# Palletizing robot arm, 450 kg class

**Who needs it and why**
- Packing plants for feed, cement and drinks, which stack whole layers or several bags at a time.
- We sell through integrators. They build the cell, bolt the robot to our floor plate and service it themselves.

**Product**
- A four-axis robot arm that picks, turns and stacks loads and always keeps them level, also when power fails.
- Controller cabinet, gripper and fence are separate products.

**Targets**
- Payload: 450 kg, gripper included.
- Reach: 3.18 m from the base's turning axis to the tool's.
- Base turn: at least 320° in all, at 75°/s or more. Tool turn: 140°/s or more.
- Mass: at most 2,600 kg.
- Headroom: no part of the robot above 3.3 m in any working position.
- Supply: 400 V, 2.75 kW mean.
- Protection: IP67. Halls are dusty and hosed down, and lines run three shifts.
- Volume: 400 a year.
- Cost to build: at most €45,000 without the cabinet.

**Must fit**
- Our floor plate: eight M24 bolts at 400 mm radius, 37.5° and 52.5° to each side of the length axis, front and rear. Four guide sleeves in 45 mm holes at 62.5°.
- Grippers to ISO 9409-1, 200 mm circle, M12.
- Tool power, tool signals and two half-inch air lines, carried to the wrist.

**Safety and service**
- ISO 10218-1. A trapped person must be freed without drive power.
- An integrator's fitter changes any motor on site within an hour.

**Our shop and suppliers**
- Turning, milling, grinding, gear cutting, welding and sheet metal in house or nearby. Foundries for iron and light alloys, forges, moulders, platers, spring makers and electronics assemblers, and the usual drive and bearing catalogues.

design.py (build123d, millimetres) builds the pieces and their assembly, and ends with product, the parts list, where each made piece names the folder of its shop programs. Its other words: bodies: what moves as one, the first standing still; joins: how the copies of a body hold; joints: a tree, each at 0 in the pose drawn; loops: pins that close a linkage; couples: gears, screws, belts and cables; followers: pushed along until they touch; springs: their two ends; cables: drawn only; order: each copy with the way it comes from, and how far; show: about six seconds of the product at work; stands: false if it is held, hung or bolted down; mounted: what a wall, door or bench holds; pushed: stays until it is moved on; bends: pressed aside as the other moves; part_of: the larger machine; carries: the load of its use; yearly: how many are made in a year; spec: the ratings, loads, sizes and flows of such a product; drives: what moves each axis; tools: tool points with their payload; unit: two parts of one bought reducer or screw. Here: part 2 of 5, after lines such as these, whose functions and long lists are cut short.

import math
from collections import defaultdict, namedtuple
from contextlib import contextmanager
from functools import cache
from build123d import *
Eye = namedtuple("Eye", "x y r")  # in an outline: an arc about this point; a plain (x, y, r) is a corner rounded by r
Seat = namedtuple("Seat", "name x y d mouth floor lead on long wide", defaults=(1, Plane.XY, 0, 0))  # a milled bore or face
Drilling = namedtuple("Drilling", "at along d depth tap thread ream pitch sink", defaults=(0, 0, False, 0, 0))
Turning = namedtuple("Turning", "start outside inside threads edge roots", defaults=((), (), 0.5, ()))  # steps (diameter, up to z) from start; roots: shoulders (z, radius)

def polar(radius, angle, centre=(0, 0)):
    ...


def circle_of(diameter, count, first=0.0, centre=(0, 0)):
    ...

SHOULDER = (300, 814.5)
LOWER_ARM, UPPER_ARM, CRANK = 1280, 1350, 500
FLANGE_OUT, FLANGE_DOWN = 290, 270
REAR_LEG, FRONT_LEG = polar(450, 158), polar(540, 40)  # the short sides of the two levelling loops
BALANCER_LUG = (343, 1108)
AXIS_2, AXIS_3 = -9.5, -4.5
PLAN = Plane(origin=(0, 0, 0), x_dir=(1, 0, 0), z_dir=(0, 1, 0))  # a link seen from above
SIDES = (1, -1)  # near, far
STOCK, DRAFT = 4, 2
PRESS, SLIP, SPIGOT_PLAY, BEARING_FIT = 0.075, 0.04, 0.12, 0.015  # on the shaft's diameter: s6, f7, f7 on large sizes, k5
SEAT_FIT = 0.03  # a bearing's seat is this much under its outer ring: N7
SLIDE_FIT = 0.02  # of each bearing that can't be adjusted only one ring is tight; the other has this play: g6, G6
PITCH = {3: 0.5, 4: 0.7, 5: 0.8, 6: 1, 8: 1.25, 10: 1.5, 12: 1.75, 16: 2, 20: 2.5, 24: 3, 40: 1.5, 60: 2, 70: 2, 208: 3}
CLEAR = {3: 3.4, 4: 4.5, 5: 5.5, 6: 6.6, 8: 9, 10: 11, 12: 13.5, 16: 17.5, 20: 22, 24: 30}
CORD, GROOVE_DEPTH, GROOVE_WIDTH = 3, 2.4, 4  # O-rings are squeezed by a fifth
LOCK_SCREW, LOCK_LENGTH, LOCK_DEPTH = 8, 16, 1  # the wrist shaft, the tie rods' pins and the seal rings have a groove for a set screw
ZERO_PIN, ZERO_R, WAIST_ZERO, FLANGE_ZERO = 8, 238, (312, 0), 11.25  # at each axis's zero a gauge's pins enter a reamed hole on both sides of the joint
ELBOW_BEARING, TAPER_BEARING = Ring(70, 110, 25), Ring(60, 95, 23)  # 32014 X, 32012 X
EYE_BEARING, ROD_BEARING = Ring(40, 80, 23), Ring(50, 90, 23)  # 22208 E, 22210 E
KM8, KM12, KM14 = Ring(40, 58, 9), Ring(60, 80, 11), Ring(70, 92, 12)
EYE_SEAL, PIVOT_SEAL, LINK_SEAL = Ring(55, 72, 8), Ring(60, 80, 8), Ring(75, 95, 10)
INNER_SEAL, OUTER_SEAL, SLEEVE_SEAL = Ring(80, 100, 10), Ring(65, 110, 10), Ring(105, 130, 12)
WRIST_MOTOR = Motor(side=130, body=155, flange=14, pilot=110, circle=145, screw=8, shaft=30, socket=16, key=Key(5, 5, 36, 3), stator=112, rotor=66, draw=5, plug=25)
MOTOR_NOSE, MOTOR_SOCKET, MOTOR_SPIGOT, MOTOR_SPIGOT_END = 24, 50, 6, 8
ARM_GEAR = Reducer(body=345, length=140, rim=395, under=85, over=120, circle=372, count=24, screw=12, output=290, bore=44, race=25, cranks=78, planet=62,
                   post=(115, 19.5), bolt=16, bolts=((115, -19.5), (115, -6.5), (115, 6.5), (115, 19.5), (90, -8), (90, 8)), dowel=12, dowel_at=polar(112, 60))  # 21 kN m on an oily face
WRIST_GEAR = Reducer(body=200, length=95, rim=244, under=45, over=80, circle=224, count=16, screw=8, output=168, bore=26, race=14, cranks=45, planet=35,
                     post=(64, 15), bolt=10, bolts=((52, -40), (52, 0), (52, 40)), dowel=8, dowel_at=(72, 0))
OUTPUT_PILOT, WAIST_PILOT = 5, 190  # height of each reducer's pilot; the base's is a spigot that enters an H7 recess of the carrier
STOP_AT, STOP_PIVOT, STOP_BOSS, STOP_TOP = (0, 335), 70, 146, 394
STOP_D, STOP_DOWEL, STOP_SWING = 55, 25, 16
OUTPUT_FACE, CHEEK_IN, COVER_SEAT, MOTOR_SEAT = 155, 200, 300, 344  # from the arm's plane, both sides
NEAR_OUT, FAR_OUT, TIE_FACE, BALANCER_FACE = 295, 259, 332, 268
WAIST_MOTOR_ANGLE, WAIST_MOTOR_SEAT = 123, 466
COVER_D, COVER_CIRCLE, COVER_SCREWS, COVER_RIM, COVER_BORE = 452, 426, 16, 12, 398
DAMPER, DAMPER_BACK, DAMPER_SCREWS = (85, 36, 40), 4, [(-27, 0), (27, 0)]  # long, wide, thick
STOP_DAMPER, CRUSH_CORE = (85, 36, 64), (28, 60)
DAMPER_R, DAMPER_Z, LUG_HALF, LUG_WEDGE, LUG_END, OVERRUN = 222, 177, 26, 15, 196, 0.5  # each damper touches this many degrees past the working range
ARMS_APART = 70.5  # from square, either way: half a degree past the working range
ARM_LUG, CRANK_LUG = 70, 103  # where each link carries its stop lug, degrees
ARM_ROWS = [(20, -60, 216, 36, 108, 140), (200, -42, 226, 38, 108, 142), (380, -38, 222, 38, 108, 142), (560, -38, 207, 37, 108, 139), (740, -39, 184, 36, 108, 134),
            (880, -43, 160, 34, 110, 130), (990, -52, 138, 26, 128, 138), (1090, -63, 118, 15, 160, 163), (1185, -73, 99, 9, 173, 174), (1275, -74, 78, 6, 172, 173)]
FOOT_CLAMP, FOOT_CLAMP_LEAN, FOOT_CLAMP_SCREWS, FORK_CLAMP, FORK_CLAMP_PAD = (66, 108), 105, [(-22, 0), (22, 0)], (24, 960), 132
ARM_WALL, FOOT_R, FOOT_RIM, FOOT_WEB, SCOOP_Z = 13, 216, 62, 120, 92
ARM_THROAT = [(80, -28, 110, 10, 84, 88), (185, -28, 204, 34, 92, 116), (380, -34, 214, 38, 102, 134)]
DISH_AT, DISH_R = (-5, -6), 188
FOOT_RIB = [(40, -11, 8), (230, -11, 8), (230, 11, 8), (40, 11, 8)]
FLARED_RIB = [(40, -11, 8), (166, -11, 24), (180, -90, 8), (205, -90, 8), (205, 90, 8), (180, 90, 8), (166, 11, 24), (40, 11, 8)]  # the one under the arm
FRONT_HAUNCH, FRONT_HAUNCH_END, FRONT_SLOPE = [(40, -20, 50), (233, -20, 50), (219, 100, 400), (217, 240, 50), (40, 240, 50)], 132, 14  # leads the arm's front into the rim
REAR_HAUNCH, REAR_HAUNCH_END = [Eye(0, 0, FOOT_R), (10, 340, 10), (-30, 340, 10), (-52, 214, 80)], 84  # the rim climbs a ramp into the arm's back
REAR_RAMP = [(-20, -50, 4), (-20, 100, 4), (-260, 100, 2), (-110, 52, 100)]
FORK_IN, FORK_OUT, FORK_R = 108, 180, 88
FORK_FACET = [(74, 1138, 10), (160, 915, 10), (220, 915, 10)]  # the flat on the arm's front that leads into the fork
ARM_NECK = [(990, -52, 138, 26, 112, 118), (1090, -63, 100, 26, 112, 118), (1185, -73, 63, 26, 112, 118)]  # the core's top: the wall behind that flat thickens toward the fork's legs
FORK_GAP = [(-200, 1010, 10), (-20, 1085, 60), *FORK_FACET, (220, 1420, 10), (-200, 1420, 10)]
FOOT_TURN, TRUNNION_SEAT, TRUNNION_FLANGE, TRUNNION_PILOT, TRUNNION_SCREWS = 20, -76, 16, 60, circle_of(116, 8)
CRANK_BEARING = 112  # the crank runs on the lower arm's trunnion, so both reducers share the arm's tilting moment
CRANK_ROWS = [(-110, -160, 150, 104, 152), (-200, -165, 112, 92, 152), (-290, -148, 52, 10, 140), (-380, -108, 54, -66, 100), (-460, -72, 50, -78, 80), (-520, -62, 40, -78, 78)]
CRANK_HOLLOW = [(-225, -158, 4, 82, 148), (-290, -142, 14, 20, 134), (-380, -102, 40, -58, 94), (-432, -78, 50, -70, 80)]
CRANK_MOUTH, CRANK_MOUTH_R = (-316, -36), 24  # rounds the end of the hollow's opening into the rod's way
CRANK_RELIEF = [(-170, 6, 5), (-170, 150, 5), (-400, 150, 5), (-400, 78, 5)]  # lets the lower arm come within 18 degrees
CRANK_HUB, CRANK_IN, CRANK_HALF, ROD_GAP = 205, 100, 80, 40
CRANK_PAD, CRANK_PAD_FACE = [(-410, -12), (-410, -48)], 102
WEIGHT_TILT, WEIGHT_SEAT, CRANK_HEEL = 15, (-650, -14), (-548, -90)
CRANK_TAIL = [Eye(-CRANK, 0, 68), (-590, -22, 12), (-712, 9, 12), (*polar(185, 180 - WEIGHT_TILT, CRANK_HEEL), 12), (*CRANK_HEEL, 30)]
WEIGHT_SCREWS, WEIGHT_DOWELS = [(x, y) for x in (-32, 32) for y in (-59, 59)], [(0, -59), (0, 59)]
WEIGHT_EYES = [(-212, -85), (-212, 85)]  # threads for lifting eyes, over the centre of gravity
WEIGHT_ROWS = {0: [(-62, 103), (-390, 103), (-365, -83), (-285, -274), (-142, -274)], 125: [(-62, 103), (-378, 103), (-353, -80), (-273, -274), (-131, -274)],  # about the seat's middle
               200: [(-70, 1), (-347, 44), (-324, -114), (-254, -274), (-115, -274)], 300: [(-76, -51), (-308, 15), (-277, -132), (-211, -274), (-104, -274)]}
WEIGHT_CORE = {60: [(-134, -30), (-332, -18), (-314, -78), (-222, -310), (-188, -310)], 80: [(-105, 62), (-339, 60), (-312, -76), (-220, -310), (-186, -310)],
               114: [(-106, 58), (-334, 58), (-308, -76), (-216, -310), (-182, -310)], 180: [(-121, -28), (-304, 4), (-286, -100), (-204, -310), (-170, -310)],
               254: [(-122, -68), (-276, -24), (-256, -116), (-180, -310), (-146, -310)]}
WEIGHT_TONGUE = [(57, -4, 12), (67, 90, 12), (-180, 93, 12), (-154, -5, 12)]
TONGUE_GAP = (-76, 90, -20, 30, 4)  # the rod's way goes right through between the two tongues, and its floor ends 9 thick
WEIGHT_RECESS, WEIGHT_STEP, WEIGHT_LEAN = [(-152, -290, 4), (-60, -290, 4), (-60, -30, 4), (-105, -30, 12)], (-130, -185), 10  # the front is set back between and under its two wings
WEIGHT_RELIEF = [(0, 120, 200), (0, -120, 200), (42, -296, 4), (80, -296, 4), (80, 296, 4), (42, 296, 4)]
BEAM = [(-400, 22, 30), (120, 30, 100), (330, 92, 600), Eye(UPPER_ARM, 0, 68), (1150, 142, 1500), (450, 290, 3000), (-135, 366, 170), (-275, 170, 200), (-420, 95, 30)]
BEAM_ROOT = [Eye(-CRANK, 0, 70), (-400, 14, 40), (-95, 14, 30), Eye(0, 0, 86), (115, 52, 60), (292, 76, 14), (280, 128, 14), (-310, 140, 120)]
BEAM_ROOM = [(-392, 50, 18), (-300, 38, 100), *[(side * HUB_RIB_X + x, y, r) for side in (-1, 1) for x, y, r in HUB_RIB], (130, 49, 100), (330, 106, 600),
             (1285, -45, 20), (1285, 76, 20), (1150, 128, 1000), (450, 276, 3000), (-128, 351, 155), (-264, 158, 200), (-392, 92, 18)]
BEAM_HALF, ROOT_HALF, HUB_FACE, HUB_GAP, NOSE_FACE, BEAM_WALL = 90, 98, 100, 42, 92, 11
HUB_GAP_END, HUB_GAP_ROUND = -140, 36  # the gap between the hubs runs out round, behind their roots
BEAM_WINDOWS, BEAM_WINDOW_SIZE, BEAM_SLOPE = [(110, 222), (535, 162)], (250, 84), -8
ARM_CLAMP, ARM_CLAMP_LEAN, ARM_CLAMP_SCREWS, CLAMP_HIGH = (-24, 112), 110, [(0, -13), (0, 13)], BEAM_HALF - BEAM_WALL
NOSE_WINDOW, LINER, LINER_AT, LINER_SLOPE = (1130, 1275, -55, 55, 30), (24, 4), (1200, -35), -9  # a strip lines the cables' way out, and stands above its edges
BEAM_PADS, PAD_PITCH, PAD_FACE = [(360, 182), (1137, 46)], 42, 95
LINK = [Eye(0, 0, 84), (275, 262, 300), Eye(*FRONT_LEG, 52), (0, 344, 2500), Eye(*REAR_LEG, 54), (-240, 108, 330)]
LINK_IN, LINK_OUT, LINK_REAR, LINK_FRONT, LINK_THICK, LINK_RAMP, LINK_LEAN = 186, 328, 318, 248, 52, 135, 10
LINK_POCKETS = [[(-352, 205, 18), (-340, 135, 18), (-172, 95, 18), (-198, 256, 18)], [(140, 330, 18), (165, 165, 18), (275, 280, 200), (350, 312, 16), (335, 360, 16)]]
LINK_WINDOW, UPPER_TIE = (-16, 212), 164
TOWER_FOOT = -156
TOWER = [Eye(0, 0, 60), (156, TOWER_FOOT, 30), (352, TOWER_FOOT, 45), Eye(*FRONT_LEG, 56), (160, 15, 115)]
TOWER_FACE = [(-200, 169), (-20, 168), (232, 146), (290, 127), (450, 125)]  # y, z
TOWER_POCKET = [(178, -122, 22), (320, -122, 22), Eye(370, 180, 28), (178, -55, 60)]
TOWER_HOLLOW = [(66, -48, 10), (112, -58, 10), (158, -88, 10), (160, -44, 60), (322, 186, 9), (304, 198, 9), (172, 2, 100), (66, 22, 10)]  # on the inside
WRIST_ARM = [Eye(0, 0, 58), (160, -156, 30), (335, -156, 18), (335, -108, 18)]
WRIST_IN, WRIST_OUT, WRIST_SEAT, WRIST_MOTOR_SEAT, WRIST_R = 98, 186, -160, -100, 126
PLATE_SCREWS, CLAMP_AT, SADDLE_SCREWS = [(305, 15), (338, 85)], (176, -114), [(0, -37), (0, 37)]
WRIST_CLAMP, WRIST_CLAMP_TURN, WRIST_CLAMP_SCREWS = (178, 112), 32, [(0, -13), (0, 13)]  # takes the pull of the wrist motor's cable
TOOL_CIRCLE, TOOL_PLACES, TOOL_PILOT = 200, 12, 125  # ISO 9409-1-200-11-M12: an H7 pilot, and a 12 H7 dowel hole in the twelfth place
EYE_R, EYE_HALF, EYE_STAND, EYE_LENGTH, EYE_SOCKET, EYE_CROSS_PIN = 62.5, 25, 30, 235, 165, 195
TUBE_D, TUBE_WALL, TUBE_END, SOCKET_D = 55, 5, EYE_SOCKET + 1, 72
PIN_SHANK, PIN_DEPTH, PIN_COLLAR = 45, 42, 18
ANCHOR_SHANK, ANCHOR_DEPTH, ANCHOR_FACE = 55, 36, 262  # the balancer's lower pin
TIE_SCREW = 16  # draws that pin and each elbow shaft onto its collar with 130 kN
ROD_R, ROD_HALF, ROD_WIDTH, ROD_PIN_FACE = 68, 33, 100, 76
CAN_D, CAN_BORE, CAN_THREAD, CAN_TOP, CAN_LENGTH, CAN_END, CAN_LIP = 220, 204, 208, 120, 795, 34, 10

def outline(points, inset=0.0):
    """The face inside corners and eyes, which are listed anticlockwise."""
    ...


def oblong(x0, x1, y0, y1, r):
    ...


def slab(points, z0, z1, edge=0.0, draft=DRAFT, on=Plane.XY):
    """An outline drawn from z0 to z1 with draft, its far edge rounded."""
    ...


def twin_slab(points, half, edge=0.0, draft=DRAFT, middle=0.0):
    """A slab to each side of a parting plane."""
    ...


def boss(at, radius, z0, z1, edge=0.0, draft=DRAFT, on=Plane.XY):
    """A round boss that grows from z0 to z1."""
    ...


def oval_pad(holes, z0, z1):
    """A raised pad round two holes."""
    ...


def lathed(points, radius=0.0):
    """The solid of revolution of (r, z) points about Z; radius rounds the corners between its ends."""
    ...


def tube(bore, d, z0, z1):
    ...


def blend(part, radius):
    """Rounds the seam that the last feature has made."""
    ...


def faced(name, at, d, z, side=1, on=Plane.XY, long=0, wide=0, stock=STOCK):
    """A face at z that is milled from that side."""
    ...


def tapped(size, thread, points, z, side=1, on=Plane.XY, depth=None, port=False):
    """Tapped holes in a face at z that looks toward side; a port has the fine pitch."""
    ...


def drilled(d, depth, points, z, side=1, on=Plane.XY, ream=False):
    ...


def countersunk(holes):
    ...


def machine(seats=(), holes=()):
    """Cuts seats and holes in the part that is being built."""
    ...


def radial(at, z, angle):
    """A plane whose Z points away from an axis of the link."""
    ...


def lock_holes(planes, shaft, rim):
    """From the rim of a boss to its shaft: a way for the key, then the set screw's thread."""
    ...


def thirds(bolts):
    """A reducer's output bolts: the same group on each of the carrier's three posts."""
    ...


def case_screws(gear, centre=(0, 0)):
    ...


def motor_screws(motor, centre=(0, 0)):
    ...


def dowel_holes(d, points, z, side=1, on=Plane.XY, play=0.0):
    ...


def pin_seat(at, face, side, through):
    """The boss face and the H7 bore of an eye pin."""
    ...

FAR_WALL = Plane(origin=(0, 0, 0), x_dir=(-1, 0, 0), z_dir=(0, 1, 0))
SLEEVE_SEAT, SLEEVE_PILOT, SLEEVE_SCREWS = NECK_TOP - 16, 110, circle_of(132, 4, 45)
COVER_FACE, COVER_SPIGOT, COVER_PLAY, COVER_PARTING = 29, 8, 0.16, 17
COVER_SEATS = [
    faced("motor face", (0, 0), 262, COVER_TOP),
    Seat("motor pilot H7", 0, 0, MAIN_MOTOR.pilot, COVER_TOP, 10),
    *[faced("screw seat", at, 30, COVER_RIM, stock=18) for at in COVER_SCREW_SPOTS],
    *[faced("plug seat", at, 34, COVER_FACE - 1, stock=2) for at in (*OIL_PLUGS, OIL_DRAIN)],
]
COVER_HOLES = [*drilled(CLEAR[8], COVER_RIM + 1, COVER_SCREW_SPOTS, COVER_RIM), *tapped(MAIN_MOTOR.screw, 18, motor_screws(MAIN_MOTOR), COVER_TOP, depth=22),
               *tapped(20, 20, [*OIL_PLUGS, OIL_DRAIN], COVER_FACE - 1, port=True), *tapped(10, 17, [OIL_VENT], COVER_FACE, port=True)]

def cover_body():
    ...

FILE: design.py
@cache
def make_gear_cover():
    with BuildPart() as part:
        add(cover_body())
        add(tube(COVER_BORE - COVER_PLAY, COVER_D + 10, -COVER_SPIGOT - 1, 0), mode=Mode.SUBTRACT)
        machine(COVER_SEATS, COVER_HOLES)
    return part.part


# ================================================================ lower arm
ELBOW = (0, LOWER_ARM)
ELBOW_SEAT = FORK_OUT - 54
FOOT, ARM_BACK = Plane.XY.rotated((0, 0, FOOT_TURN)), radial((0, 0), 0, 180)
ROD_STOP = polar(CRANK, ARMS_APART)  # two dampers on the arm's back meet the parallel rod's eyes before the parallelogram folds flat
BACK_SEAT, BACK_PADS = ROD_STOP[0] - ROD_R - DAMPER[2], (ROD_STOP[1], LOWER_ARM - ROD_STOP[1])


def lug_flanks(angle, side):
    """The two faces of a stop lug that carry its dampers."""
    out, lean = polar(1, DRAFT)
    return [Plane(Rot(0, 0, angle) * Pos(DAMPER_R, way * LUG_HALF, side * DAMPER_Z) * Rot(0, 0, way * LUG_WEDGE) * Plane((0, 0, 0), x_dir=(1, 0, 0), z_dir=(0, way * out, side * lean)).location)
            for way in SIDES]


def damper_holes(faces):
    return [hole for face in faces for hole in tapped(6, 14, DAMPER_SCREWS, 0, on=face)]


ARM_DAMPERS, BACK_DAMPERS = lug_flanks(ARM_LUG, -1), [Plane(ARM_BACK.location * Pos(0, y, BACK_SEAT)) for y in BACK_PADS]
LOWER_ARM_SEATS = [
    faced("foot rim", (0, 0), 336, -OUTPUT_FACE - OUTPUT_PILOT, -1),
    Seat("reducer pilot H7", 0, 0, ARM_GEAR.output, -OUTPUT_FACE - OUTPUT_PILOT, -OUTPUT_FACE),
    faced("trunnion seat", (0, 0), 146, TRUNNION_SEAT), Seat("trunnion pilot H7", 0, 0, TRUNNION_PILOT, TRUNNION_SEAT, TRUNNION_SEAT - 12),
    *[seat for s in SIDES for seat in (
        faced("fork face", ELBOW, 170, s * FORK_OUT, s),
        Seat("bearing seat N7", *ELBOW, ELBOW_BEARING.d - SEAT_FIT, s * FORK_OUT, s * ELBOW_SEAT),
        Seat("seal seat H8", *ELBOW, INNER_SEAL.d, s * ELBOW_SEAT, s * (FORK_IN - 1)))],
]
FOOT_HOLES = tapped(ARM_GEAR.bolt, OUTPUT_FACE - FOOT_WEB + 4, thirds(ARM_GEAR.bolts), -OUTPUT_FACE, -1, FOOT)
FORK_CLAMP_HOLES = [(FORK_CLAMP[0] + y, FORK_CLAMP[1]) for _, y in ARM_CLAMP_SCREWS]
LOWER_ARM_HOLES = [*FOOT_HOLES, *dowel_holes(ARM_GEAR.dowel, [(ARM_GEAR.dowel_at[0], -ARM_GEAR.dowel_at[1])], -OUTPUT_FACE, -1, FOOT), *tapped(12, 27, TRUNNION_SCREWS, TRUNNION_SEAT),
                   *damper_holes([*ARM_DAMPERS, *BACK_DAMPERS]), *drilled(ZERO_PIN, 10, [polar(ZERO_R, ARM_LUG)], -LUG_END, -1, ream=True),
                   *tapped(6, 14, [polar(x, FOOT_CLAMP_LEAN, FOOT_CLAMP) for x, _ in FOOT_CLAMP_SCREWS], -FOOT_WEB),
                   *drilled(CLEAR[6], FORK_CLAMP_PAD - CLAMP_HIGH + 1, FORK_CLAMP_HOLES, -FORK_CLAMP_PAD, -1)]
FORK_HOLES = [hole for d, depth in ((8.5, 84), (16, 14)) for s in SIDES  # these hold the casting on the machine
              for hole in drilled(d, depth, [polar(69, a, ELBOW) for a in (45, 135)], s * (FORK_OUT + STOCK), s)]


def arm_loft(rows, wall=0.0):
    """A box that is wider in front, with a ridge along its parting."""
    wires = []
    for y, rear, front, crown, back, half in rows:
        points = [(rear - 3, 0, 200), (rear, -back, 36), (front - crown, -half, 26), (front, 0, 60), (front - crown, half, 26), (rear, back, 36)]
        wires.append(PLAN.offset(y).location * outline(points, wall).outer_wire())
    return Solid.make_loft(wires, ruled=bool(wall))  # the core runs straight from row to row, which keeps the wall even


def scoop(wall):
    """The room for the crank's hub."""
    return lathed([(0, SCOOP_Z - wall), (275 + wall / 3, SCOOP_Z - wall), (350 + wall, 150 - wall / 2), (350 + wall, 200), (0, 200)], 40)


def stop_lug(angle, root, side):
    """A wedge, so that its dampers are squeezed squarely."""
    half, long = LUG_HALF + (DAMPER_Z - root) * math.tan(math.radians(DRAFT)) / math.cos(math.radians(LUG_WEDGE)), STOP_DAMPER[0] / 2 + 2
    flare = long * math.tan(math.radians(LUG_WEDGE))
    corners = [(DAMPER_R + end * long, way * (half + end * flare), 8) for end, way in ((-1, -1), (1, -1), (1, 1), (-1, 1))]
    return Rot(0, 0, angle) * slab(corners, side * root, side * LUG_END, 3)


@cache
def lower_arm_body():
    with BuildPart() as part:
        add(arm_loft(ARM_ROWS))
        add(scoop(0), mode=Mode.SUBTRACT)
        add(Pos(ELBOW) * lathed([(0, -FORK_OUT - STOCK), (FORK_R - 8, -FORK_OUT - STOCK), (FORK_R - 1, -FORK_OUT + 2), (FORK_R + 3, 0), (FORK_R - 1, FORK_OUT - 2),
                                 (FORK_R - 8, FORK_OUT + STOCK), (0, FORK_OUT + STOCK)]))
        blend(part, 14)
        add(boss((0, 0), FOOT_R, -FOOT_RIM, -OUTPUT_FACE + 6, 14))
        blend(part, 8)
        add(slab(FRONT_HAUNCH, 0, -FRONT_HAUNCH_END, 14, FRONT_SLOPE))
        add(twin_slab(REAR_HAUNCH, REAR_HAUNCH_END, 6) & slab(REAR_RAMP, FOOT_R / 2, 2 * FOOT_R, draft=0, on=PLAN))
        add(boss((0, 0), 165, -FOOT_WEB, -OUTPUT_FACE - OUTPUT_PILOT - STOCK))
        add(stop_lug(ARM_LUG, FOOT_WEB - 2, -1))
        pad = [(-BACK_SEAT, -22, 4), (-28, -34, 4), (-28, 34, 4), (-BACK_SEAT, 22, 4)]
        add([Pos(0, y) * twin_slab(pad, DAMPER[0] / 2 + 4, 3, 0) for y in BACK_PADS])
        add(oval_pad(FORK_CLAMP_HOLES, 16 - FORK_CLAMP_PAD, -FORK_CLAMP_PAD))
    return part.part


@cache
def lower_arm_rooms():
    """The hollow of the arm, the gap of the fork, the dish and the arched window of the foot."""
    inside = [*ARM_THROAT, *[row for row in ARM_ROWS if ARM_THROAT[-1][0] < row[0] < ARM_NECK[0][0]], *ARM_NECK]
    facet_wall = Pos(-ARM_WALL - 1, 0) * twin_slab([*FORK_FACET, (220, FORK_FACET[0][1], 10)], FORK_OUT, draft=0)
    hollow = arm_loft(inside, ARM_WALL) - scoop(ARM_WALL) - facet_wall - oval_pad(FORK_CLAMP_HOLES, 16 - FORK_CLAMP_PAD, -CLAMP_HIGH)
    with BuildPart() as dish:
        add(boss(DISH_AT, DISH_R, 110, -FOOT_WEB, 16))
        add([Rot(0, 0, FOOT_TURN + a) * slab(rib, -FOOT_WEB - 5, -FOOT_RIM - 16, 5, 3) for a, rib in ((60, FLARED_RIB), (180, FOOT_RIB), (300, FOOT_RIB))], mode=Mode.SUBTRACT)
        add(lathed([(20, -FOOT_WEB - 5), (74, -FOOT_WEB - 5), (72, TRUNNION_SEAT + STOCK), (TRUNNION_PILOT / 2 - STOCK, TRUNNION_SEAT + STOCK)]), mode=Mode.SUBTRACT)  # hub
    window = slab([(-40, -FOOT_RIM - 2, 10), (115, -FOOT_RIM - 2, 50), (128, 0, 50), (35, 118, 10), (-40, 118, 10)], 60, 260, draft=0, on=Plane.YZ)
    return [hollow, twin_slab(FORK_GAP, FORK_IN, 8, 0), dish.part, window, Pos(ELBOW) * tube(0, INNER_SEAL.d - 2 * STOCK, -FORK_OUT - 20, FORK_OUT + 20)]


@cache
def make_lower_arm():
    with BuildPart() as part:
        add(lower_arm_body(), clean=False)
        add(lower_arm_rooms(), mode=Mode.SUBTRACT, clean=False)
        machine(LOWER_ARM_SEATS, [*LOWER_ARM_HOLES, *FORK_HOLES])
    return part.part


# ================================================================ crank and counterweight
CRANK_SIDE = Plane.XY.rotated((0, 0, WEIGHT_TILT))  # the crank is drawn with the counterweight's seat level
ON_CRANK = Pos(WEIGHT_SEAT) * Rot(0, 0, -WEIGHT_TILT)
WEIGHT_FACE = Plane(CRANK_SIDE.location * ON_CRANK * PLAN.location)


def fork_seats(outside, on=Plane.XY):
    """Recess and bore for a pin of the parallel rod, in both lugs."""
    return [seat for s in SIDES for seat in (Seat("pin recess", -CRANK, 0, 78, s * outside, s * ROD_PIN_FACE, min(8, (outside - ROD_PIN_FACE) // 2), on),
                                             Seat("pin bore H7", -CRANK, 0, PIVOT_SEAL.bore, s * ROD_PIN_FACE, s * (ROD_GAP - 1), on=on))]


CRANK_SHOULDER = CRANK_BEARING + ROD_BEARING.width  # the outer ring is pressed home on it; the inner ring floats on the trunnion
CRANK_SEATS = [faced("hub rim", (0, 0), 336, OUTPUT_FACE + OUTPUT_PILOT), Seat("reducer pilot H7", 0, 0, ARM_GEAR.output, OUTPUT_FACE + OUTPUT_PILOT, OUTPUT_FACE),
               Seat("seal seat H8", 0, 0, LINK_SEAL.d, CRANK_IN, CRANK_BEARING - 1, 2), Seat("bearing seat N7", 0, 0, ROD_BEARING.d - SEAT_FIT, CRANK_BEARING - 1, CRANK_SHOULDER),
               Seat("relief", 0, 0, ROD_BEARING.d - 10, CRANK_SHOULDER, CRANK_SHOULDER + 4, 0),
               *fork_seats(CRANK_HALF + 4, CRANK_SIDE), faced("weight seat", (-6, 0), 24, 0, on=WEIGHT_FACE, long=140, wide=190, stock=24)]
HUB_HOLES, TAIL_HOLES = tapped(ARM_GEAR.bolt, 34, thirds(ARM_GEAR.bolts), OUTPUT_FACE, on=CRANK_SIDE), tapped(16, 42, WEIGHT_SCREWS, 0, on=WEIGHT_FACE, depth=56)
CRANK_SINKS = [Drilling(hole.at - hole.along * 14, hole.along, CLEAR[16], 20) for hole in TAIL_HOLES]
CRANK_DAMPERS = lug_flanks(CRANK_LUG + WEIGHT_TILT, 1)
CRANK_HOLES = [*dowel_holes(ARM_GEAR.dowel, [ARM_GEAR.dowel_at], OUTPUT_FACE, on=CRANK_SIDE), *dowel_holes(16, WEIGHT_DOWELS, 0, on=WEIGHT_FACE),
               *damper_holes(CRANK_DAMPERS), *countersunk(tapped(10, 16, CRANK_PAD, CRANK_PAD_FACE, on=CRANK_SIDE)),
               *drilled(ZERO_PIN, 10, [polar(ZERO_R, CRANK_LUG)], LUG_END, on=CRANK_SIDE, ream=True)]
CRANK_TOOLING = drilled(8.5, 60, [polar(183, a) for a in range(-120, 121, 30) if a != 90], OUTPUT_FACE + 1, on=CRANK_SIDE)  # these hold the casting on the machine
WEIGHT_GRIP = 73
WEIGHT_SEATS = [faced("seat", (0, 0), 24, 0, -1, PLAN, 140, 190, 6), *[faced("screw seat", at, 28, WEIGHT_GRIP, on=PLAN, stock=19) for at in WEIGHT_SCREWS]]
WEIGHT_HOLES = drilled(CLEAR[16], 104, WEIGHT_SCREWS, 0, -1, PLAN)
WEIGHT_FITTINGS = [*dowel_holes(16, WEIGHT_DOWELS, 0, -1, PLAN, 0.1), *countersunk(tapped(16, 28, WEIGHT_EYES, WEIGHT_ROWS[0][0][1], on=PLAN))]


@cache
def rod_way():
    """The gap in crank and counterweight that the parallel rod sweeps."""
    return twin_slab([(-1060, 120, 10), (-600, -30, 40), (-575, -130, 10), (-420, -130, 10), (-410, -30, 30), (-200, 48, 10), (-200, 260, 10), (-1060, 260, 10)], ROD_GAP, 8, 0)


def crank_loft(rows, wall=0):
    return Solid.make_loft([Plane.YZ.offset(x).location * outline(oblong(low + wall, high - wall, far + wall, near - wall, 16 - wall / 2)).outer_wire() for x, low, high, far, near in rows])


@cache
def crank_rooms():
    """The arm is hollow, and open to the gap of its fork"""
    mouth = boss(CRANK_MOUTH, CRANK_MOUTH_R, 60, -40, 12, on=PLAN)
    return [CRANK_SIDE.location * room for room in (rod_way() + twin_slab(CRANK_RELIEF, CRANK_IN - 2, 4, 0), crank_loft(CRANK_HOLLOW, 20), mouth)]


@cache
def crank_body():
    with BuildPart() as part:
        add(crank_loft(CRANK_ROWS))
        ear = [Eye(0, 0, CRANK_HUB), Eye(*polar(DAMPER_R - 44, CRANK_LUG), 100)]
        add(twin_slab(ear, (OUTPUT_FACE - CRANK_IN) / 2, 10, middle=(OUTPUT_FACE + CRANK_IN) / 2 + 1))
        blend(part, 14)
        add(boss((0, 0), 165, OUTPUT_FACE - 10, OUTPUT_FACE + OUTPUT_PILOT + STOCK))
        add(stop_lug(CRANK_LUG, OUTPUT_FACE - 26, 1))
        add(twin_slab(CRANK_TAIL, CRANK_HALF, 8, 0))
        blend(part, 14)
        add([boss((-CRANK, 0), 54, s * 50, s * (CRANK_HALF + 4), 3) for s in SIDES])
        add(oval_pad(CRANK_PAD, CRANK_HALF - 6, CRANK_PAD_FACE))
    return CRANK_SIDE.location * part.part


@cache
def make_crank():
    with BuildPart() as part:
        add(crank_body())
        add(crank_rooms(), mode=Mode.SUBTRACT)
        machine(CRANK_SEATS, [*HUB_HOLES, *TAIL_HOLES, *CRANK_HOLES, *CRANK_SINKS, *CRANK_TOOLING])
    return part.part


@cache
def weight_body():
    wires = [Pos(0, 0, z) * outline([(x, y, r) for (x, y), r in zip(row, (20, 24, 600, 22, 22))]).outer_wire() for z, row in WEIGHT_ROWS.items()]
    with BuildPart() as part:
        add(Solid.make_loft(wires[1:]))
        fillet(part.faces().sort_by(Axis.Z)[-1].edges(), 12)
        add(Solid.make_loft(wires[:2]))
        mirror(about=Plane.XY)
        add(twin_slab(WEIGHT_TONGUE, CRANK_HALF, 6))
        add([twin_slab(WEIGHT_RECESS, 132, 3, 0), Pos(WEIGHT_STEP) * Rot(0, 0, -WEIGHT_LEAN) * slab(WEIGHT_RELIEF, -120, 0, 3, 0, PLAN)], mode=Mode.SUBTRACT)
    return part.part


def weight_core(inset=0.0):
    rows = sorted((side * z, row) for z, row in WEIGHT_CORE.items() for side in SIDES)
    return Solid.make_loft([Pos(0, 0, z) * outline([(x, y, 10) for x, y in row], inset).outer_wire() for z, row in rows], ruled=True)


@cache
def weight_rooms():
    return [ON_CRANK.inverse() * rod_way() + twin_slab(oblong(*TONGUE_GAP), ROD_GAP, draft=0), weight_core()]


@cache
def make_weight_filling():
    """Poured with the counterweight upside down, struck off flush and painted."""
    with BuildPart() as part:
        add(weight_core(0.3))
        split(bisect_by=PLAN.offset(WEIGHT_ROWS[0][-1][1]))
    return part.part


@cache
def make_counterweight():
    with BuildPart() as part:
        add(weight_body())
        add(weight_rooms(), mode=Mode.SUBTRACT)
        machine(WEIGHT_SEATS, [*WEIGHT_HOLES, *WEIGHT_FITTINGS])
    return part.part


# ================================================================ parallel rod
ROD_ENDS = [(0, 0), ELBOW]

ROD_SEATS = [seat for at in ROD_ENDS for seat in (
    faced("eye face", at, 124, ROD_HALF), Seat("bearing seat N7", *at, ROD_BEARING.d - SEAT_FIT, ROD_HALF, -ROD_BEARING.width / 2),
    Seat("seal seat H8", *at, PIVOT_SEAL.d, -ROD_BEARING.width / 2, -ROD_HALF - 1, 0.5), faced("eye face", at, 124, -ROD_HALF, -1))]
ROD_HOLES = drilled(8.5, 24, [(0, 150), (0, LOWER_ARM - 150)], 11)  # these hold the casting on the machine
SEAL_RING_LOCK = 19
ROD_LOCKS = [radial(at, SEAL_RING_LOCK, 180) for at in ROD_ENDS]
ROD_LOCK_HOLES = lock_holes(ROD_LOCKS, ROD_BEARING.d, ROD_R)


@cache
def rod_body():
    half = ROD_WIDTH / 2
    with BuildPart() as part:
        add(twin_slab([Eye(0, 0, ROD_R), (half, 90, 150), (half, LOWER_ARM - 90, 150), Eye(*ELBOW, ROD_R), (-half, LOWER_ARM - 90, 150), (-half, 90, 150)], ROD_HALF - 2, 12, 5))
        for side in SIDES:
            add(slab(oblong(-27, 27, 95, LOWER_ARM - 95, 26), side * ROD_HALF, side * 10, 8, 20), mode=Mode.SUBTRACT)
            add([boss(at, 56, side * 20, side * (ROD_HALF + STOCK)) for at in ROD_ENDS])
    return part.part


@cache
def make_parallel_rod():
    with BuildPart() as part:
        add(rod_body())
        machine(ROD_SEATS, [*ROD_HOLES, *ROD_LOCK_HOLES])
    return part.part


# ================================================================ upper arm
NOSE = (UPPER_ARM, 0)
SHAFT_SEAT, SHAFT_COLLAR, HUB_BACK, NOSE_BORES = 80, 98, HUB_GAP + 2, (65, 62)  # the wrist shaft steps down toward the far side
UPPER_ARM_SEATS = [
    *[seat for s, bore in zip(SIDES, NOSE_BORES) for seat in (
        faced("hub face", (0, 0), 150, s * HUB_FACE, s), Seat("shaft bore H7", 0, 0, SHAFT_SEAT, s * HUB_FACE, s * (HUB_GAP - 3), 2),
        faced("nose face", NOSE, 112, s * NOSE_FACE, s), Seat("wrist shaft bore H7", *NOSE, bore, s * NOSE_FACE, s * 30))],
    *fork_seats(ROOT_HALF),
]
PAD_HOLES = [polar(s * PAD_PITCH / 2, 90 + BEAM_SLOPE, at) for at in BEAM_PADS for s in SIDES]
HUB_BACKS, NOSE_LOCK = [faced("draw disc seat", (0, 0), SHAFT_COLLAR + 4, s * HUB_BACK, -s) for s in SIDES], radial(NOSE, 0, -90)
UPPER_ARM_HOLES = [*[hole for s in SIDES for hole in countersunk(tapped(16, 21, PAD_HOLES, s * PAD_FACE, s))], *lock_holes([NOSE_LOCK], NOSE_BORES[1], 68),
                   *drilled(CLEAR[6], 21, [polar(y, ARM_CLAMP_LEAN + 90, ARM_CLAMP) for _, y in ARM_CLAMP_SCREWS], -ROOT_HALF, -1)]


@cache
def upper_arm_body():
    with BuildPart() as part:
        add(slab(BEAM, 0, BEAM_HALF, 24, 3))
        add(slab(BEAM_ROOT, 0, ROOT_HALF, 8))
        blend(part, 8)
        add([boss((0, 0), 72, 60, HUB_FACE + STOCK), *[oval_pad(PAD_HOLES[k:k + 2], BEAM_HALF - 5, PAD_FACE) for k in (0, 2)]])
        add(boss(NOSE, 54, 50, NOSE_FACE + STOCK))
        blend(part, 8)
        mirror(about=Plane.XY)
    return part.part


@cache
def upper_arm_rooms():
    """The hollow of the beam, its windows, the cable ways at hub, back and nose, and the gap of the tail fork."""
    long, high = BEAM_WINDOW_SIZE
    slot = oblong(-long / 2, long / 2, -high / 2, high / 2, high / 2 - 2)
    mouth = oblong(-long / 2 - 10, long / 2 + 10, -high / 2 - 10, high / 2 + 10, high / 2 + 8)
    window = twin_slab(slot, BEAM_HALF + 20, draft=0) + [slab(mouth, s * (BEAM_HALF + 3), s * (BEAM_HALF - 11), draft=40) for s in SIDES]
    return [twin_slab(BEAM_ROOM, BEAM_HALF - BEAM_WALL, 12, 3),
            *[Pos(at) * Rot(0, 0, BEAM_SLOPE) * window for at in BEAM_WINDOWS],
            slab(oblong(-120, 36, -HUB_GAP, HUB_GAP, 38), 150, HUB_GAP_END, HUB_GAP_ROUND, draft=0, on=Plane.YZ) + slab(oblong(-70, 70, -HUB_GAP + 2, HUB_GAP - 2, 25), -20, 70, draft=0, on=PLAN),
            slab(oblong(195, 280, -48, 48, 25), -300, -150, draft=0, on=Plane.YZ),
            slab(oblong(*NOSE_WINDOW), -100, 0, draft=0, on=PLAN),
            twin_slab([(-620, -120, 10), (-330, -120, 10), (-330, 10, 30), (-410, 40, 40), (-440, 140, 10), (-620, 140, 10)], ROD_GAP, 8, 0),
            Pos(NOSE) * lathed([(0, -110), (26, -110), (26, -42), (34, -34), (34, 34), (26, 42), (26, 110), (0, 110)])]


@cache
def make_upper_arm():
    with BuildPart() as part:
        add(upper_arm_body(), clean=False)
        add(upper_arm_rooms(), mode=Mode.SUBTRACT, clean=False)
        machine([*UPPER_ARM_SEATS, *HUB_BACKS], UPPER_ARM_HOLES)
    return part.part


# ================================================================ link
LINK_BEARINGS = (LINK_IN + 12, LINK_OUT - 48)  # where each begins
LINK_SEATS = [
    faced("hub face", (0, 0), 160, LINK_OUT), Seat("bearing seat N7", 0, 0, TAPER_BEARING.d - SEAT_FIT, LINK_OUT, LINK_BEARINGS[1]),
    faced("hub face", (0, 0), 186, LINK_IN, -1), Seat("bearing seat N7", 0, 0, TAPER_BEARING.d - SEAT_FIT, LINK_IN, LINK_BEARINGS[0] + TAPER_BEARING.width),
    *pin_seat(REAR_LEG, TIE_FACE, 1, PIN_DEPTH + 4), *pin_seat(FRONT_LEG, UPPER_TIE + EYE_STAND, -1, PIN_DEPTH + 2),
    Seat("recess", *FRONT_LEG, 62, LINK_FRONT + 6, LINK_FRONT - 2, 2),
]
LINK_TOOLING = [(-215, 215), (185, 295)]
LINK_HOLES = [*drilled(8.5, 30, LINK_TOOLING[:1], LINK_REAR - 7), *drilled(8.5, 30, LINK_TOOLING[1:], LINK_FRONT - 7)]  # these hold the casting on the machine
LINK_LOCKS = [radial(REAR_LEG, TIE_FACE - PIN_DEPTH / 2, 190), radial(FRONT_LEG, UPPER_TIE + EYE_STAND + PIN_DEPTH / 2, -20)]
LINK_GREASE = radial((0, 0), LINK_OUT - 18, 0).offset(79)
LINK_LOCK_HOLES = [*lock_holes(LINK_LOCKS, PIN_SHANK, 53), *tapped(8, 14, [(0, 0)], 1, on=LINK_GREASE, depth=35)]


def link_band(top, bottom):
    """The cranked plate seen edge on, between two depths under its outer face."""
    face = [(700, LINK_FRONT, 1), (LINK_RAMP + 45, LINK_FRONT, 250), (-LINK_RAMP + 20, LINK_REAR, 250), (-700, LINK_REAR, 1)]
    points = [*[(x, z - top, r) for x, z, r in face], *[(x, z - bottom, r) for x, z, r in face[::-1]]]
    return Rot(0, 0, LINK_LEAN) * slab(points, -600, 200, draft=0, on=Plane.XZ)


@cache
def link_body():
    with BuildPart() as part:
        add(slab(LINK, LINK_IN, LINK_OUT, draft=1.2))
        add(link_band(0, LINK_THICK), mode=Mode.INTERSECT)
        blend(part, 9)
        for pocket, face in zip(LINK_POCKETS, (LINK_REAR, LINK_FRONT)):
            add(slab(pocket, face + 8, face - 8, 4, 15), mode=Mode.SUBTRACT)
            blend(part, 4)
            add(slab(pocket, face - LINK_THICK - 6, face - 24, 6, 4), mode=Mode.SUBTRACT)
        add(slab([(-150, 95, 20), (125, 135, 20), (105, 322, 20), (-172, 268, 20)], LINK_IN, LINK_OUT) & link_band(18, 100), mode=Mode.SUBTRACT)
        add(Pos(LINK_WINDOW) * Rot(0, 0, LINK_LEAN) * slab(oblong(-64, 64, -38, 38, 20), LINK_OUT, LINK_IN + 30), mode=Mode.SUBTRACT)
        blend(part, 4)
        add(lathed([(0, LINK_IN - STOCK), (90, LINK_IN - STOCK), (86, LINK_OUT - 40), (72, LINK_OUT + STOCK), (0, LINK_OUT + STOCK)], 40))
        blend(part, 14)
        add(boss(polar(92, 138), 16, LINK_OUT - 70, LINK_OUT - 10, 4))  # pad of the zero mark
        blend(part, 4)
        add(boss(REAR_LEG, 47, LINK_REAR - LINK_THICK - 6, TIE_FACE + STOCK))
        blend(part, 4)
        add(boss(FRONT_LEG, 47, UPPER_TIE + EYE_STAND - STOCK, LINK_FRONT + 6, 3))
        blend(part, 4)
    return part.part


@cache
def link_rooms():
    back = LINK_REAR - LINK_THICK
    return [tube(0, 84, LINK_IN - 20, LINK_OUT + 20), boss(REAR_LEG, 32, back - 10, back + 8, 6)]  # the dimple thins the rear boss


@cache
def make_link():
    with BuildPart() as part:
        add(link_body())
        add(link_rooms(), mode=Mode.SUBTRACT)
        machine(LINK_SEATS, [*LINK_HOLES, *LINK_LOCK_HOLES])
    return part.part


# ================================================================ wrist housing
FLANGE_AXIS = (FLANGE_OUT, 0)
TOWER_BOSS, PLATE_FACE, SADDLE_SEAT = UPPER_TIE - EYE_STAND, WRIST_IN - 6, TOWER_FOOT + 4
CLAMP_SCREWS = [(CLAMP_AT[0] + x, CLAMP_AT[1] + y) for x, y in SADDLE_SCREWS]
TOOLING_SPOTS, TOOLING_FACE = [(146, y) for y in (-40, 40)], TOWER_FOOT + 23  # spot faces in the leaning underside start the drill square
WRIST_SEATS = [
    faced("reducer face", FLANGE_AXIS, 2 * WRIST_R + 6, WRIST_SEAT, -1, PLAN), Seat("case seat H7", *FLANGE_AXIS, WRIST_GEAR.body, WRIST_SEAT, WRIST_SEAT + 18, on=PLAN),
    faced("saddle seat", CLAMP_AT, 24, SADDLE_SEAT, -1, PLAN, 36, 104, 12), faced("clamp seat", WRIST_CLAMP, 54, SADDLE_SEAT, -1, PLAN),
    *[faced("spot face", at, 23, TOOLING_FACE, -1, PLAN, stock=19) for at in TOOLING_SPOTS],
    faced("motor face", FLANGE_AXIS, 24, WRIST_MOTOR_SEAT, on=PLAN, long=140, wide=140),
    Seat("motor pilot H7", *FLANGE_AXIS, WRIST_MOTOR.pilot, WRIST_MOTOR_SEAT, WRIST_MOTOR_SEAT - 28, on=PLAN),
    *[seat for s in SIDES for seat in (
        faced("boss face", (0, 0), 126, s * WRIST_OUT, s), Seat("bearing seat N7", 0, 0, TAPER_BEARING.d - SEAT_FIT, s * WRIST_OUT, s * (WRIST_OUT - 51)),
        Seat("seal seat H8", 0, 0, PIVOT_SEAL.d, s * (WRIST_OUT - 51), s * (WRIST_IN - 3)))],
    *pin_seat(FRONT_LEG, TOWER_BOSS, 1, PIN_DEPTH + 1),
]
WRIST_TOOLING = countersunk(drilled(8.5, 44, TOOLING_SPOTS, TOOLING_FACE, -1, PLAN))  # these hold the casting on the machine
TOWER_LOCK, WRIST_FILLERS, WRIST_ROOF = radial(FRONT_LEG, TOWER_BOSS - PIN_DEPTH / 2, 20), [(FLANGE_OUT + 80, y) for y in (-16, 16)], WRIST_MOTOR_SEAT - 3
WRIST_HOLES = [*lock_holes([TOWER_LOCK], PIN_SHANK, 56), *tapped(10, 13, WRIST_FILLERS, WRIST_ROOF, on=PLAN, depth=27, port=True),
               *drilled(ZERO_PIN, 12, [(0, 0)], WRIST_R, on=Plane(PLAN.location * radial(FLANGE_AXIS, WRIST_SEAT + 12, FLANGE_ZERO).location), ream=True),
               *tapped(WRIST_GEAR.screw, 19, case_screws(WRIST_GEAR, FLANGE_AXIS), WRIST_SEAT, -1, PLAN),
               *tapped(WRIST_MOTOR.screw, 16, motor_screws(WRIST_MOTOR, FLANGE_AXIS), WRIST_MOTOR_SEAT, on=PLAN),
               *tapped(6, 14, [polar(y, WRIST_CLAMP_TURN + 90, WRIST_CLAMP) for _, y in WRIST_CLAMP_SCREWS], SADDLE_SEAT, -1, PLAN),
               *tapped(8, 16, PLATE_SCREWS, PLATE_FACE, -1, depth=34), *tapped(6, 14, CLAMP_SCREWS, SADDLE_SEAT, -1, PLAN)]  # the plate's two go right through


@cache
def wrist_body():
    with BuildPart() as part:
        add(slab(TOWER, WRIST_IN, 180))
        add(slab([(-200, 60, 1), (450, 60, 1), *[(y, z, 1 if abs(y - 125) > 300 else 60) for y, z in TOWER_FACE[::-1]]], -100, 520, draft=0, on=Plane.YZ), mode=Mode.INTERSECT)
        blend(part, 10)
        near, far = (boss((0, 0), 64, s * (WRIST_IN - 2), s * (WRIST_OUT + STOCK), draft=3) for s in SIDES)
        add(near)
        fillet([edge for edge in part.edges(Select.NEW) if edge.center().Z > WRIST_IN + 1], 10)
        add(slab(TOWER_POCKET, 172, 122, 8, 8), mode=Mode.SUBTRACT)
        blend(part, 4)
        add(slab(WRIST_ARM, -WRIST_IN, -144, 12))
        add(twin_slab([(95, -108, 8), (162, -154, 30), (290, -154, 8), (290, -112, 8), (175, -112, 40), (110, -80, 8)], WRIST_IN + 10, draft=0))
        add(PLAN.location * Pos(FLANGE_AXIS) * lathed([(0, WRIST_SEAT - STOCK), (WRIST_R, WRIST_SEAT - STOCK), (WRIST_R - 2, WRIST_SEAT + 34), (98, WRIST_ROOF), (0, WRIST_ROOF)], 14))
        add(slab(oblong(FLANGE_OUT - 68, FLANGE_OUT + 68, -68, 68, 16), WRIST_MOTOR_SEAT - 14, WRIST_MOTOR_SEAT + STOCK, on=PLAN))
        add(far)
        add(boss(FRONT_LEG, 44, WRIST_IN + 10, TOWER_BOSS + STOCK))
        add(boss(FRONT_LEG, 42, WRIST_IN + 10, PLATE_FACE, 3))
        add([boss(at, 14, WRIST_IN + 4, PLATE_FACE) for at in PLATE_SCREWS])
    return part.part


@cache
def wrist_rooms():
    r = WRIST_GEAR.body / 2 - STOCK
    oil = lathed([(0, WRIST_SEAT - 20), (r, WRIST_SEAT - 20), (r, WRIST_SEAT + 22), (r - 10, WRIST_SEAT + 33), (50, WRIST_SEAT + 34), (50, WRIST_MOTOR_SEAT + 20), (0, WRIST_MOTOR_SEAT + 20)])
    return [PLAN.location * Pos(FLANGE_AXIS) * oil, tube(0, PIVOT_SEAL.d - 4 * STOCK, -WRIST_OUT - 20, WRIST_OUT + 20), slab(TOWER_HOLLOW, WRIST_IN - 1, WRIST_IN + 38, 6)]


@cache
def make_wrist_housing():
    with BuildPart() as part:
        add(wrist_body())
        add(wrist_rooms(), mode=Mode.SUBTRACT)
        machine(WRIST_SEATS, [*WRIST_HOLES, *WRIST_TOOLING])
    return part.part


# ================================================================ eyes of the tie rods and the balancer: the shank along X, the cap toward +Z
EYE_SHOULDER = PIN_COLLAR - EYE_STAND
EYE_SEATS = [faced("cap face", (0, 0), 116, EYE_HALF, stock=3), Seat("bearing seat N7", 0, 0, EYE_BEARING.d - SEAT_FIT, EYE_HALF, EYE_SHOULDER),
             Seat("seal seat H8", 0, 0, EYE_SEAL.d, EYE_SHOULDER, -EYE_HALF - 1, 0.5), faced("back face", (0, 0), 116, -EYE_HALF, -1, stock=3)]
ROD_EYE_SEATS = [*EYE_SEATS, faced("socket face", (0, 0), SOCKET_D + 6, EYE_LENGTH, on=Plane.YZ, stock=3), Seat("tube socket", 0, 0, TUBE_D + 0.4, EYE_LENGTH, EYE_SOCKET, on=Plane.YZ)]
ROD_EYE_HOLES = drilled(10, SOCKET_D + 2, [(EYE_CROSS_PIN, 0)], SOCKET_D / 2, ream=True)
EAR_SCREWS = [(-13, 0), (13, 0)]  # their heads stand inside the drawbar's bore
EAR_SEATS = [*EYE_SEATS, faced("foot", (0, 0), 24, CAN_TOP, on=Plane.YZ, long=150, wide=64, stock=3)]
EAR_HOLES = tapped(16, 32, EAR_SCREWS, CAN_TOP, on=Plane.YZ)


def eye_body(shank):
    with BuildPart() as part:
        add(slab([Eye(0, 0, EYE_R), *shank], 0, EYE_HALF - 2, 7, 3))
        add(boss((0, 0), 53, 10, EYE_HALF + 3))
        mirror(about=Plane.XY)
    return part.part


@cache
def rod_eye_body():
    r = SOCKET_D / 2
    with BuildPart() as part:
        add(eye_body([(62, -34, 40), (160, -34, 10), (160, 34, 10), (62, 34, 40)]))
        add(Plane.YZ.location * lathed([(0, 112), (18, 114), (r, 146), (r, EYE_LENGTH + 3), (0, EYE_LENGTH + 3)]))
        blend(part, 8)
    return part.part


@cache
def make_rod_eye():
    with BuildPart() as part:
        add(rod_eye_body())
        machine(ROD_EYE_SEATS, ROD_EYE_HOLES)
    return part.part


def tie_tube_holes(length):
    # Tube and eyes are reamed together in a jig that sets the length; here each has its own hole
    return drilled(10, TUBE_D + 2, [(EYE_CROSS_PIN, 0), (length - EYE_CROSS_PIN, 0)], TUBE_D / 2, ream=True)


def tie_tube(length):
    """For eyes that stand this far apart."""
    with BuildPart() as part:
        with BuildSketch(Plane.YZ.offset(TUBE_END)):
            Circle(TUBE_D / 2)
            Circle(TUBE_D / 2 - TUBE_WALL, mode=Mode.SUBTRACT)
        extrude(amount=length - 2 * TUBE_END)
        machine(holes=tie_tube_holes(length))
    return part.part


@cache
def make_lower_tie_tube():
    return tie_tube(LOWER_ARM)


@cache
def make_upper_tie_tube():
    return tie_tube(UPPER_ARM)


@cache
def ear_body():
    return eye_body([(CAN_TOP + 3, -66, 9), (CAN_TOP + 3, 66, 9)])


@cache
def make_balancer_ear():
    with BuildPart() as part:
        add(ear_body())
        machine(EAR_SEATS, EAR_HOLES)
    return part.part


# ================================================================ turned pieces, insides
def is_groove(steps, k):
    return 0 < k < len(steps) - 1 and steps[k - 1][0] == steps[k + 1][0] > steps[k][0] and steps[k][1] - steps[k - 1][1] < 16


def step_line(piece, way):
    """The (r, z) corners of a turned piece's outside (way 1) or bore (way -1); all edges but a groove's are chamfered."""
    steps = piece.outside if way > 0 else piece.inside or [(0, piece.outside[-1][1])]
    line = []
    for k, (d, z1) in enumerate(steps):
        z0 = steps[k - 1][1] if k else piece.start
        edge = 0.7 * PITCH[d] if (way, k) in piece.threads and way > 0 else piece.edge
        for z, inward, other in ((z0, 1, k - 1), (z1, -1, k + 1)):
            drop = way * (d - steps[other][0]) / 2 if 0 <= other < len(steps) else math.inf
            line += [(d / 2 - way * edge, z), (d / 2, z + inward * edge)][::inward] if d > CLEAR[10] and drop > edge and not is_groove(steps, other) else [(d / 2, z)]
    return line


def turned(piece, holes=(), seats=()):
    with BuildPart() as part:
        with BuildSketch(Plane.XZ) as section:
            Polygon(*step_line(piece, 1), *step_line(piece, -1)[::-1], align=None)
            for z, radius in piece.roots:
                fillet(section.vertices().filter_by_position(Axis.Y, z - 0.01, z + 0.01).sort_by(Axis.X)[0], radius)
        revolve(axis=Axis.Z)
        machine(seats, holes)
    return part.part


def relief(size):
    return size - 1.5 * PITCH[size]


def bearing_end(bearing, nut, z):
    """Steps from a shoulder at z: the bearing's seat, a relief and the lock nut's thread, of which two full turns stand through the nut."""
    end, pitch = z + bearing.width, PITCH[nut.bore]
    return [(bearing.bore + (-SLIDE_FIT if bearing is EYE_BEARING else BEARING_FIT), end - pitch), (relief(nut.bore), end + pitch), (nut.bore, end + nut.width + 2.75 * pitch)]


def grooved(d, root, middle, width, end):
    return [(d, middle - width / 2), (root, middle + width / 2), (d, end)]


def locked_seat(d, middle, end, fit=PRESS):
    """Steps of a pressed seat, with the groove for its set screw."""
    return grooved(d + fit, d - 2 * LOCK_DEPTH, middle, LOCK_SCREW + 0.5, end)


def tie_screw_way(piece, head, size=TIE_SCREW, counterbore=25, side=1):
    """The hole along the axis, drilled from both ends, and the counterbore from that side down to the screw's head."""
    end = piece.outside[-1][1]
    half = (end - piece.start) / 2 + 1
    return [*drilled(CLEAR[size], half, [(0, 0)], piece.start, -1), *drilled(CLEAR[size], half, [(0, 0)], end)], [Seat("counterbore", 0, 0, counterbore, end if side > 0 else piece.start, head, 0)]


def pinion_steps(motor, seat=0):
    """Collar and shank of a pinion, for a motor whose flange lies at seat."""
    return [(motor.shaft - 5, seat - MOTOR_NOSE), (motor.socket - SLIDE_FIT, seat - MOTOR_NOSE + MOTOR_SOCKET - 2)]


def key_seat(motor, seat=0):
    return Plane.YZ.location * Pos(0, seat, motor.socket / 2 - motor.key.sunk)


OUT, IN = 1, -1
# Each elbow shaft is pressed into the hub and drawn against a disc behind it. Collar and seat stay shut to 4.3 kN m; the balancer asks 3.6.
DRAW_DISC = Turning(HUB_BACK - 5, [(SHAFT_COLLAR, HUB_BACK), (SHAFT_SEAT + PRESS, HUB_BACK + 13)])
DRAW_DISC_HOLES, SHAFT_SCREW = tapped(TIE_SCREW, 22, [(0, 0)], DRAW_DISC.start, -1), 240
SHAFT_HEAD, SPACER_SEAT = DRAW_DISC.start + SHAFT_SCREW, FORK_OUT + 2
SHAFT_ROOT = [(SHAFT_SEAT + PRESS, HUB_FACE), (SHAFT_COLLAR, HUB_FACE + 11), (INNER_SEAL.bore, ELBOW_SEAT - 2), *bearing_end(ELBOW_BEARING, KM14, ELBOW_SEAT)]
SHAFT_RADII = [*[(z, 2) for _, z in SHAFT_ROOT[:3]], (SHAFT_ROOT[-1][1], 0.9)]
LINK_SHAFT = Turning(HUB_BACK + 14, [*SHAFT_ROOT, (OUTER_SEAL.bore, SPACER_SEAT), *bearing_end(TAPER_BEARING, KM12, LINK_BEARINGS[1])], threads=[(OUT, 5), (OUT, 9)], roots=SHAFT_RADII)
BALANCER_SHAFT = Turning(HUB_BACK + 14, [*SHAFT_ROOT, (OUTER_SEAL.bore, BALANCER_FACE), (EYE_SEAL.bore, BALANCER_FACE + PIN_COLLAR), *bearing_end(EYE_BEARING, KM8, BALANCER_FACE + PIN_COLLAR)],
                         threads=[(OUT, 5), (OUT, 10)], roots=SHAFT_RADII)
LINK_SPACER = Turning(SPACER_SEAT, [(LINK_SEAL.bore, LINK_BEARINGS[0])], [(TAPER_BEARING.bore + 0.1, LINK_BEARINGS[0])])  # the inner cone's abutment, and the seal's track
ANCHOR_PIN = Turning(ANCHOR_FACE - ANCHOR_DEPTH, [(ANCHOR_SHANK + PRESS, ANCHOR_FACE), (78, BALANCER_FACE + 3), (EYE_SEAL.bore, BALANCER_FACE + PIN_COLLAR),
                                                  *bearing_end(EYE_BEARING, KM8, BALANCER_FACE + PIN_COLLAR)], threads=[(OUT, 5)], roots=[(ANCHOR_FACE, 2), (BALANCER_FACE + 3, 2)])
ANCHOR_SCREW = 100
ANCHOR_HEAD = CHEEK_IN + ANCHOR_SCREW
TRUNNION = Turning(TRUNNION_SEAT - 10, [(TRUNNION_PILOT - SLIP, TRUNNION_SEAT), (140, TRUNNION_SEAT + TRUNNION_FLANGE), (90, 10), (LINK_SEAL.bore, CRANK_BEARING - 3), (60, CRANK_BEARING - 1),
                                        (ROD_BEARING.bore - SLIDE_FIT, CRANK_SHOULDER + 1)], edge=1, roots=[(TRUNNION_SEAT + TRUNNION_FLANGE, 3), (10, 5)])
TRUNNION_HOLES = drilled(CLEAR[12], TRUNNION_FLANGE + 1, TRUNNION_SCREWS, TRUNNION_SEAT, -1)
WRIST_BEARING_SEAT = WRIST_OUT - 51
WRIST_END = bearing_end(TAPER_BEARING, KM12, WRIST_BEARING_SEAT)
WRIST_SHAFT = Turning(-WRIST_END[2][1], [(WRIST_END[2][0], -WRIST_END[1][1]), (WRIST_END[1][0], -WRIST_END[0][1]), (WRIST_END[0][0], -NOSE_FACE), *locked_seat(NOSE_BORES[1], 0, 34),
                                         (NOSE_BORES[0] + PRESS, NOSE_FACE), (74, NOSE_FACE + 7), *WRIST_END], threads=[(OUT, 0), (OUT, 10)])
EYE_PIN = Turning(-PIN_DEPTH, [*locked_seat(PIN_SHANK, -PIN_DEPTH / 2, 0), (EYE_SEAL.bore, PIN_COLLAR), *bearing_end(EYE_BEARING, KM8, PIN_COLLAR)], threads=[(OUT, 6)], edge=1)
EYE_CAP_TOP = 9
EYE_CAP = Turning(EYE_SHOULDER + EYE_BEARING.width - EYE_HALF, [(EYE_BEARING.d - SEAT_FIT + PRESS, 0), (98, 5), (52, EYE_CAP_TOP)], [(70, 1), (0, EYE_CAP_TOP)], edge=1)
EYE_CAP_HOLES = [*tapped(8, 12, [(0, 0)], EYE_CAP_TOP), *drilled(4, 2, circle_of(80, 2, 20), 5)]
WRIST_CAP, LINK_CAP = (Turning(-10, [(TAPER_BEARING.d - SEAT_FIT + PRESS, 0), (d, 4)], [(87, 0), (0, 4)], edge=1) for d in (106, 128))
ROD_PIN_END = 70
ROD_PIN = Turning(-ROD_PIN_END, [(ROD_BEARING.bore - SLIDE_FIT, ROD_BEARING.width / 2), (PIVOT_SEAL.bore + PRESS, ROD_PIN_FACE), (74, ROD_PIN_FACE + 5)], edge=1)
ROD_PIN_HOLES = [*tapped(10, 22, [(0, 0)], -ROD_PIN_END, -1), *tapped(16, 24, [(0, 0)], ROD_PIN_FACE + 5)]  # the second takes a puller
PIN_SLEEVE = Turning(-ROD_PIN_FACE - 5, [(74, -ROD_PIN_FACE - 0.5), (PIVOT_SEAL.bore - SLIP, -ROD_BEARING.width / 2)], [(CLEAR[10], -ROD_PIN_END - 1), (ROD_BEARING.bore, -ROD_BEARING.width / 2)])
SEAL_RING = Turning(ROD_BEARING.width / 2, locked_seat(ROD_BEARING.d, SEAL_RING_LOCK, ROD_HALF, PRESS - SEAT_FIT), [(PIVOT_SEAL.d, ROD_HALF)])
SLEEVE_GROOVE, SLEEVE_FLANGE, SLEEVE_TOP, SLEEVE_BORE, CABLE_SEAL_LENGTH = SLEEVE_SEAT - 6, SLEEVE_SEAT + 8, WAIST_MOTOR_SEAT + 4, 95, 30
CABLE_SLEEVE = Turning(SLEEVE_SEAT - 12, [*grooved(SLEEVE_PILOT - SPIGOT_PLAY, SLEEVE_PILOT - 2 * GROOVE_DEPTH, SLEEVE_GROOVE, GROOVE_WIDTH, SLEEVE_SEAT), (148, SLEEVE_FLANGE),
                                          (SLEEVE_SEAL.bore, SLEEVE_TOP)], [(SLEEVE_BORE, SLEEVE_TOP)], edge=1)
CABLE_SLEEVE_HOLES = drilled(CLEAR[6], 10, SLEEVE_SCREWS, SLEEVE_SEAT, -1)
TOOL_RECESS, TOOL_BACK = 19, FLANGE_DOWN + WRIST_SEAT - WRIST_GEAR.over  # 9 of the pilot stay free for the gripper's spigot, over the heads of the flange's own screws
TOOL_FLANGE = Turning(0, [(250, 14), (226, 42)], [(TOOL_PILOT, TOOL_RECESS), (0, TOOL_BACK), (WRIST_GEAR.output, TOOL_BACK + 5), (WRIST_GEAR.body + 4, 42)], edge=1)
TOOL_DOWEL, *TOOL_SCREWS = circle_of(TOOL_CIRCLE, TOOL_PLACES)
TOOL_FLANGE_HOLES = [*drilled(CLEAR[10], TOOL_BACK - TOOL_RECESS + 1, thirds(WRIST_GEAR.bolts), TOOL_RECESS, -1), *dowel_holes(WRIST_GEAR.dowel, [WRIST_GEAR.dowel_at], TOOL_BACK),
                     *countersunk([*tapped(12, 20, TOOL_SCREWS, 0, -1), *drilled(12, 16, [TOOL_DOWEL], 0, -1, ream=True),
                                   *drilled(ZERO_PIN, 10, [(0, 0)], TOOL_FLANGE.outside[1][0] / 2, on=radial((0, 0), 24, FLANGE_ZERO), ream=True)])]
STOP_PIN = Turning(-30, [(STOP_D, STOP_TOP - STOP_PIVOT)], edge=2)
STOP_PIN_HOLES = drilled(STOP_DOWEL + 0.5, STOP_D + 2, [(0, 0)], STOP_D / 2, on=FAR_WALL)

ELBOW_AT = polar(LOWER_ARM, 90 - AXIS_2, SHOULDER)
BALANCER_SPAN = math.dist(ELBOW_AT, BALANCER_LUG)
CAN_FOOT, CAP_RECESS, BAR_LENGTH = CAN_TOP + CAN_LENGTH, CAN_TOP + 16, 772
BALANCER_CAP = Turning(CAN_TOP, [(CAN_D, CAN_TOP + CAN_LIP), (relief(CAN_THREAD), CAN_TOP + CAN_LIP + 6), (CAN_THREAD, CAN_TOP + CAN_END)], [(0, CAP_RECESS), (100, CAN_TOP + CAN_END)], [(OUT, 2)], 1)
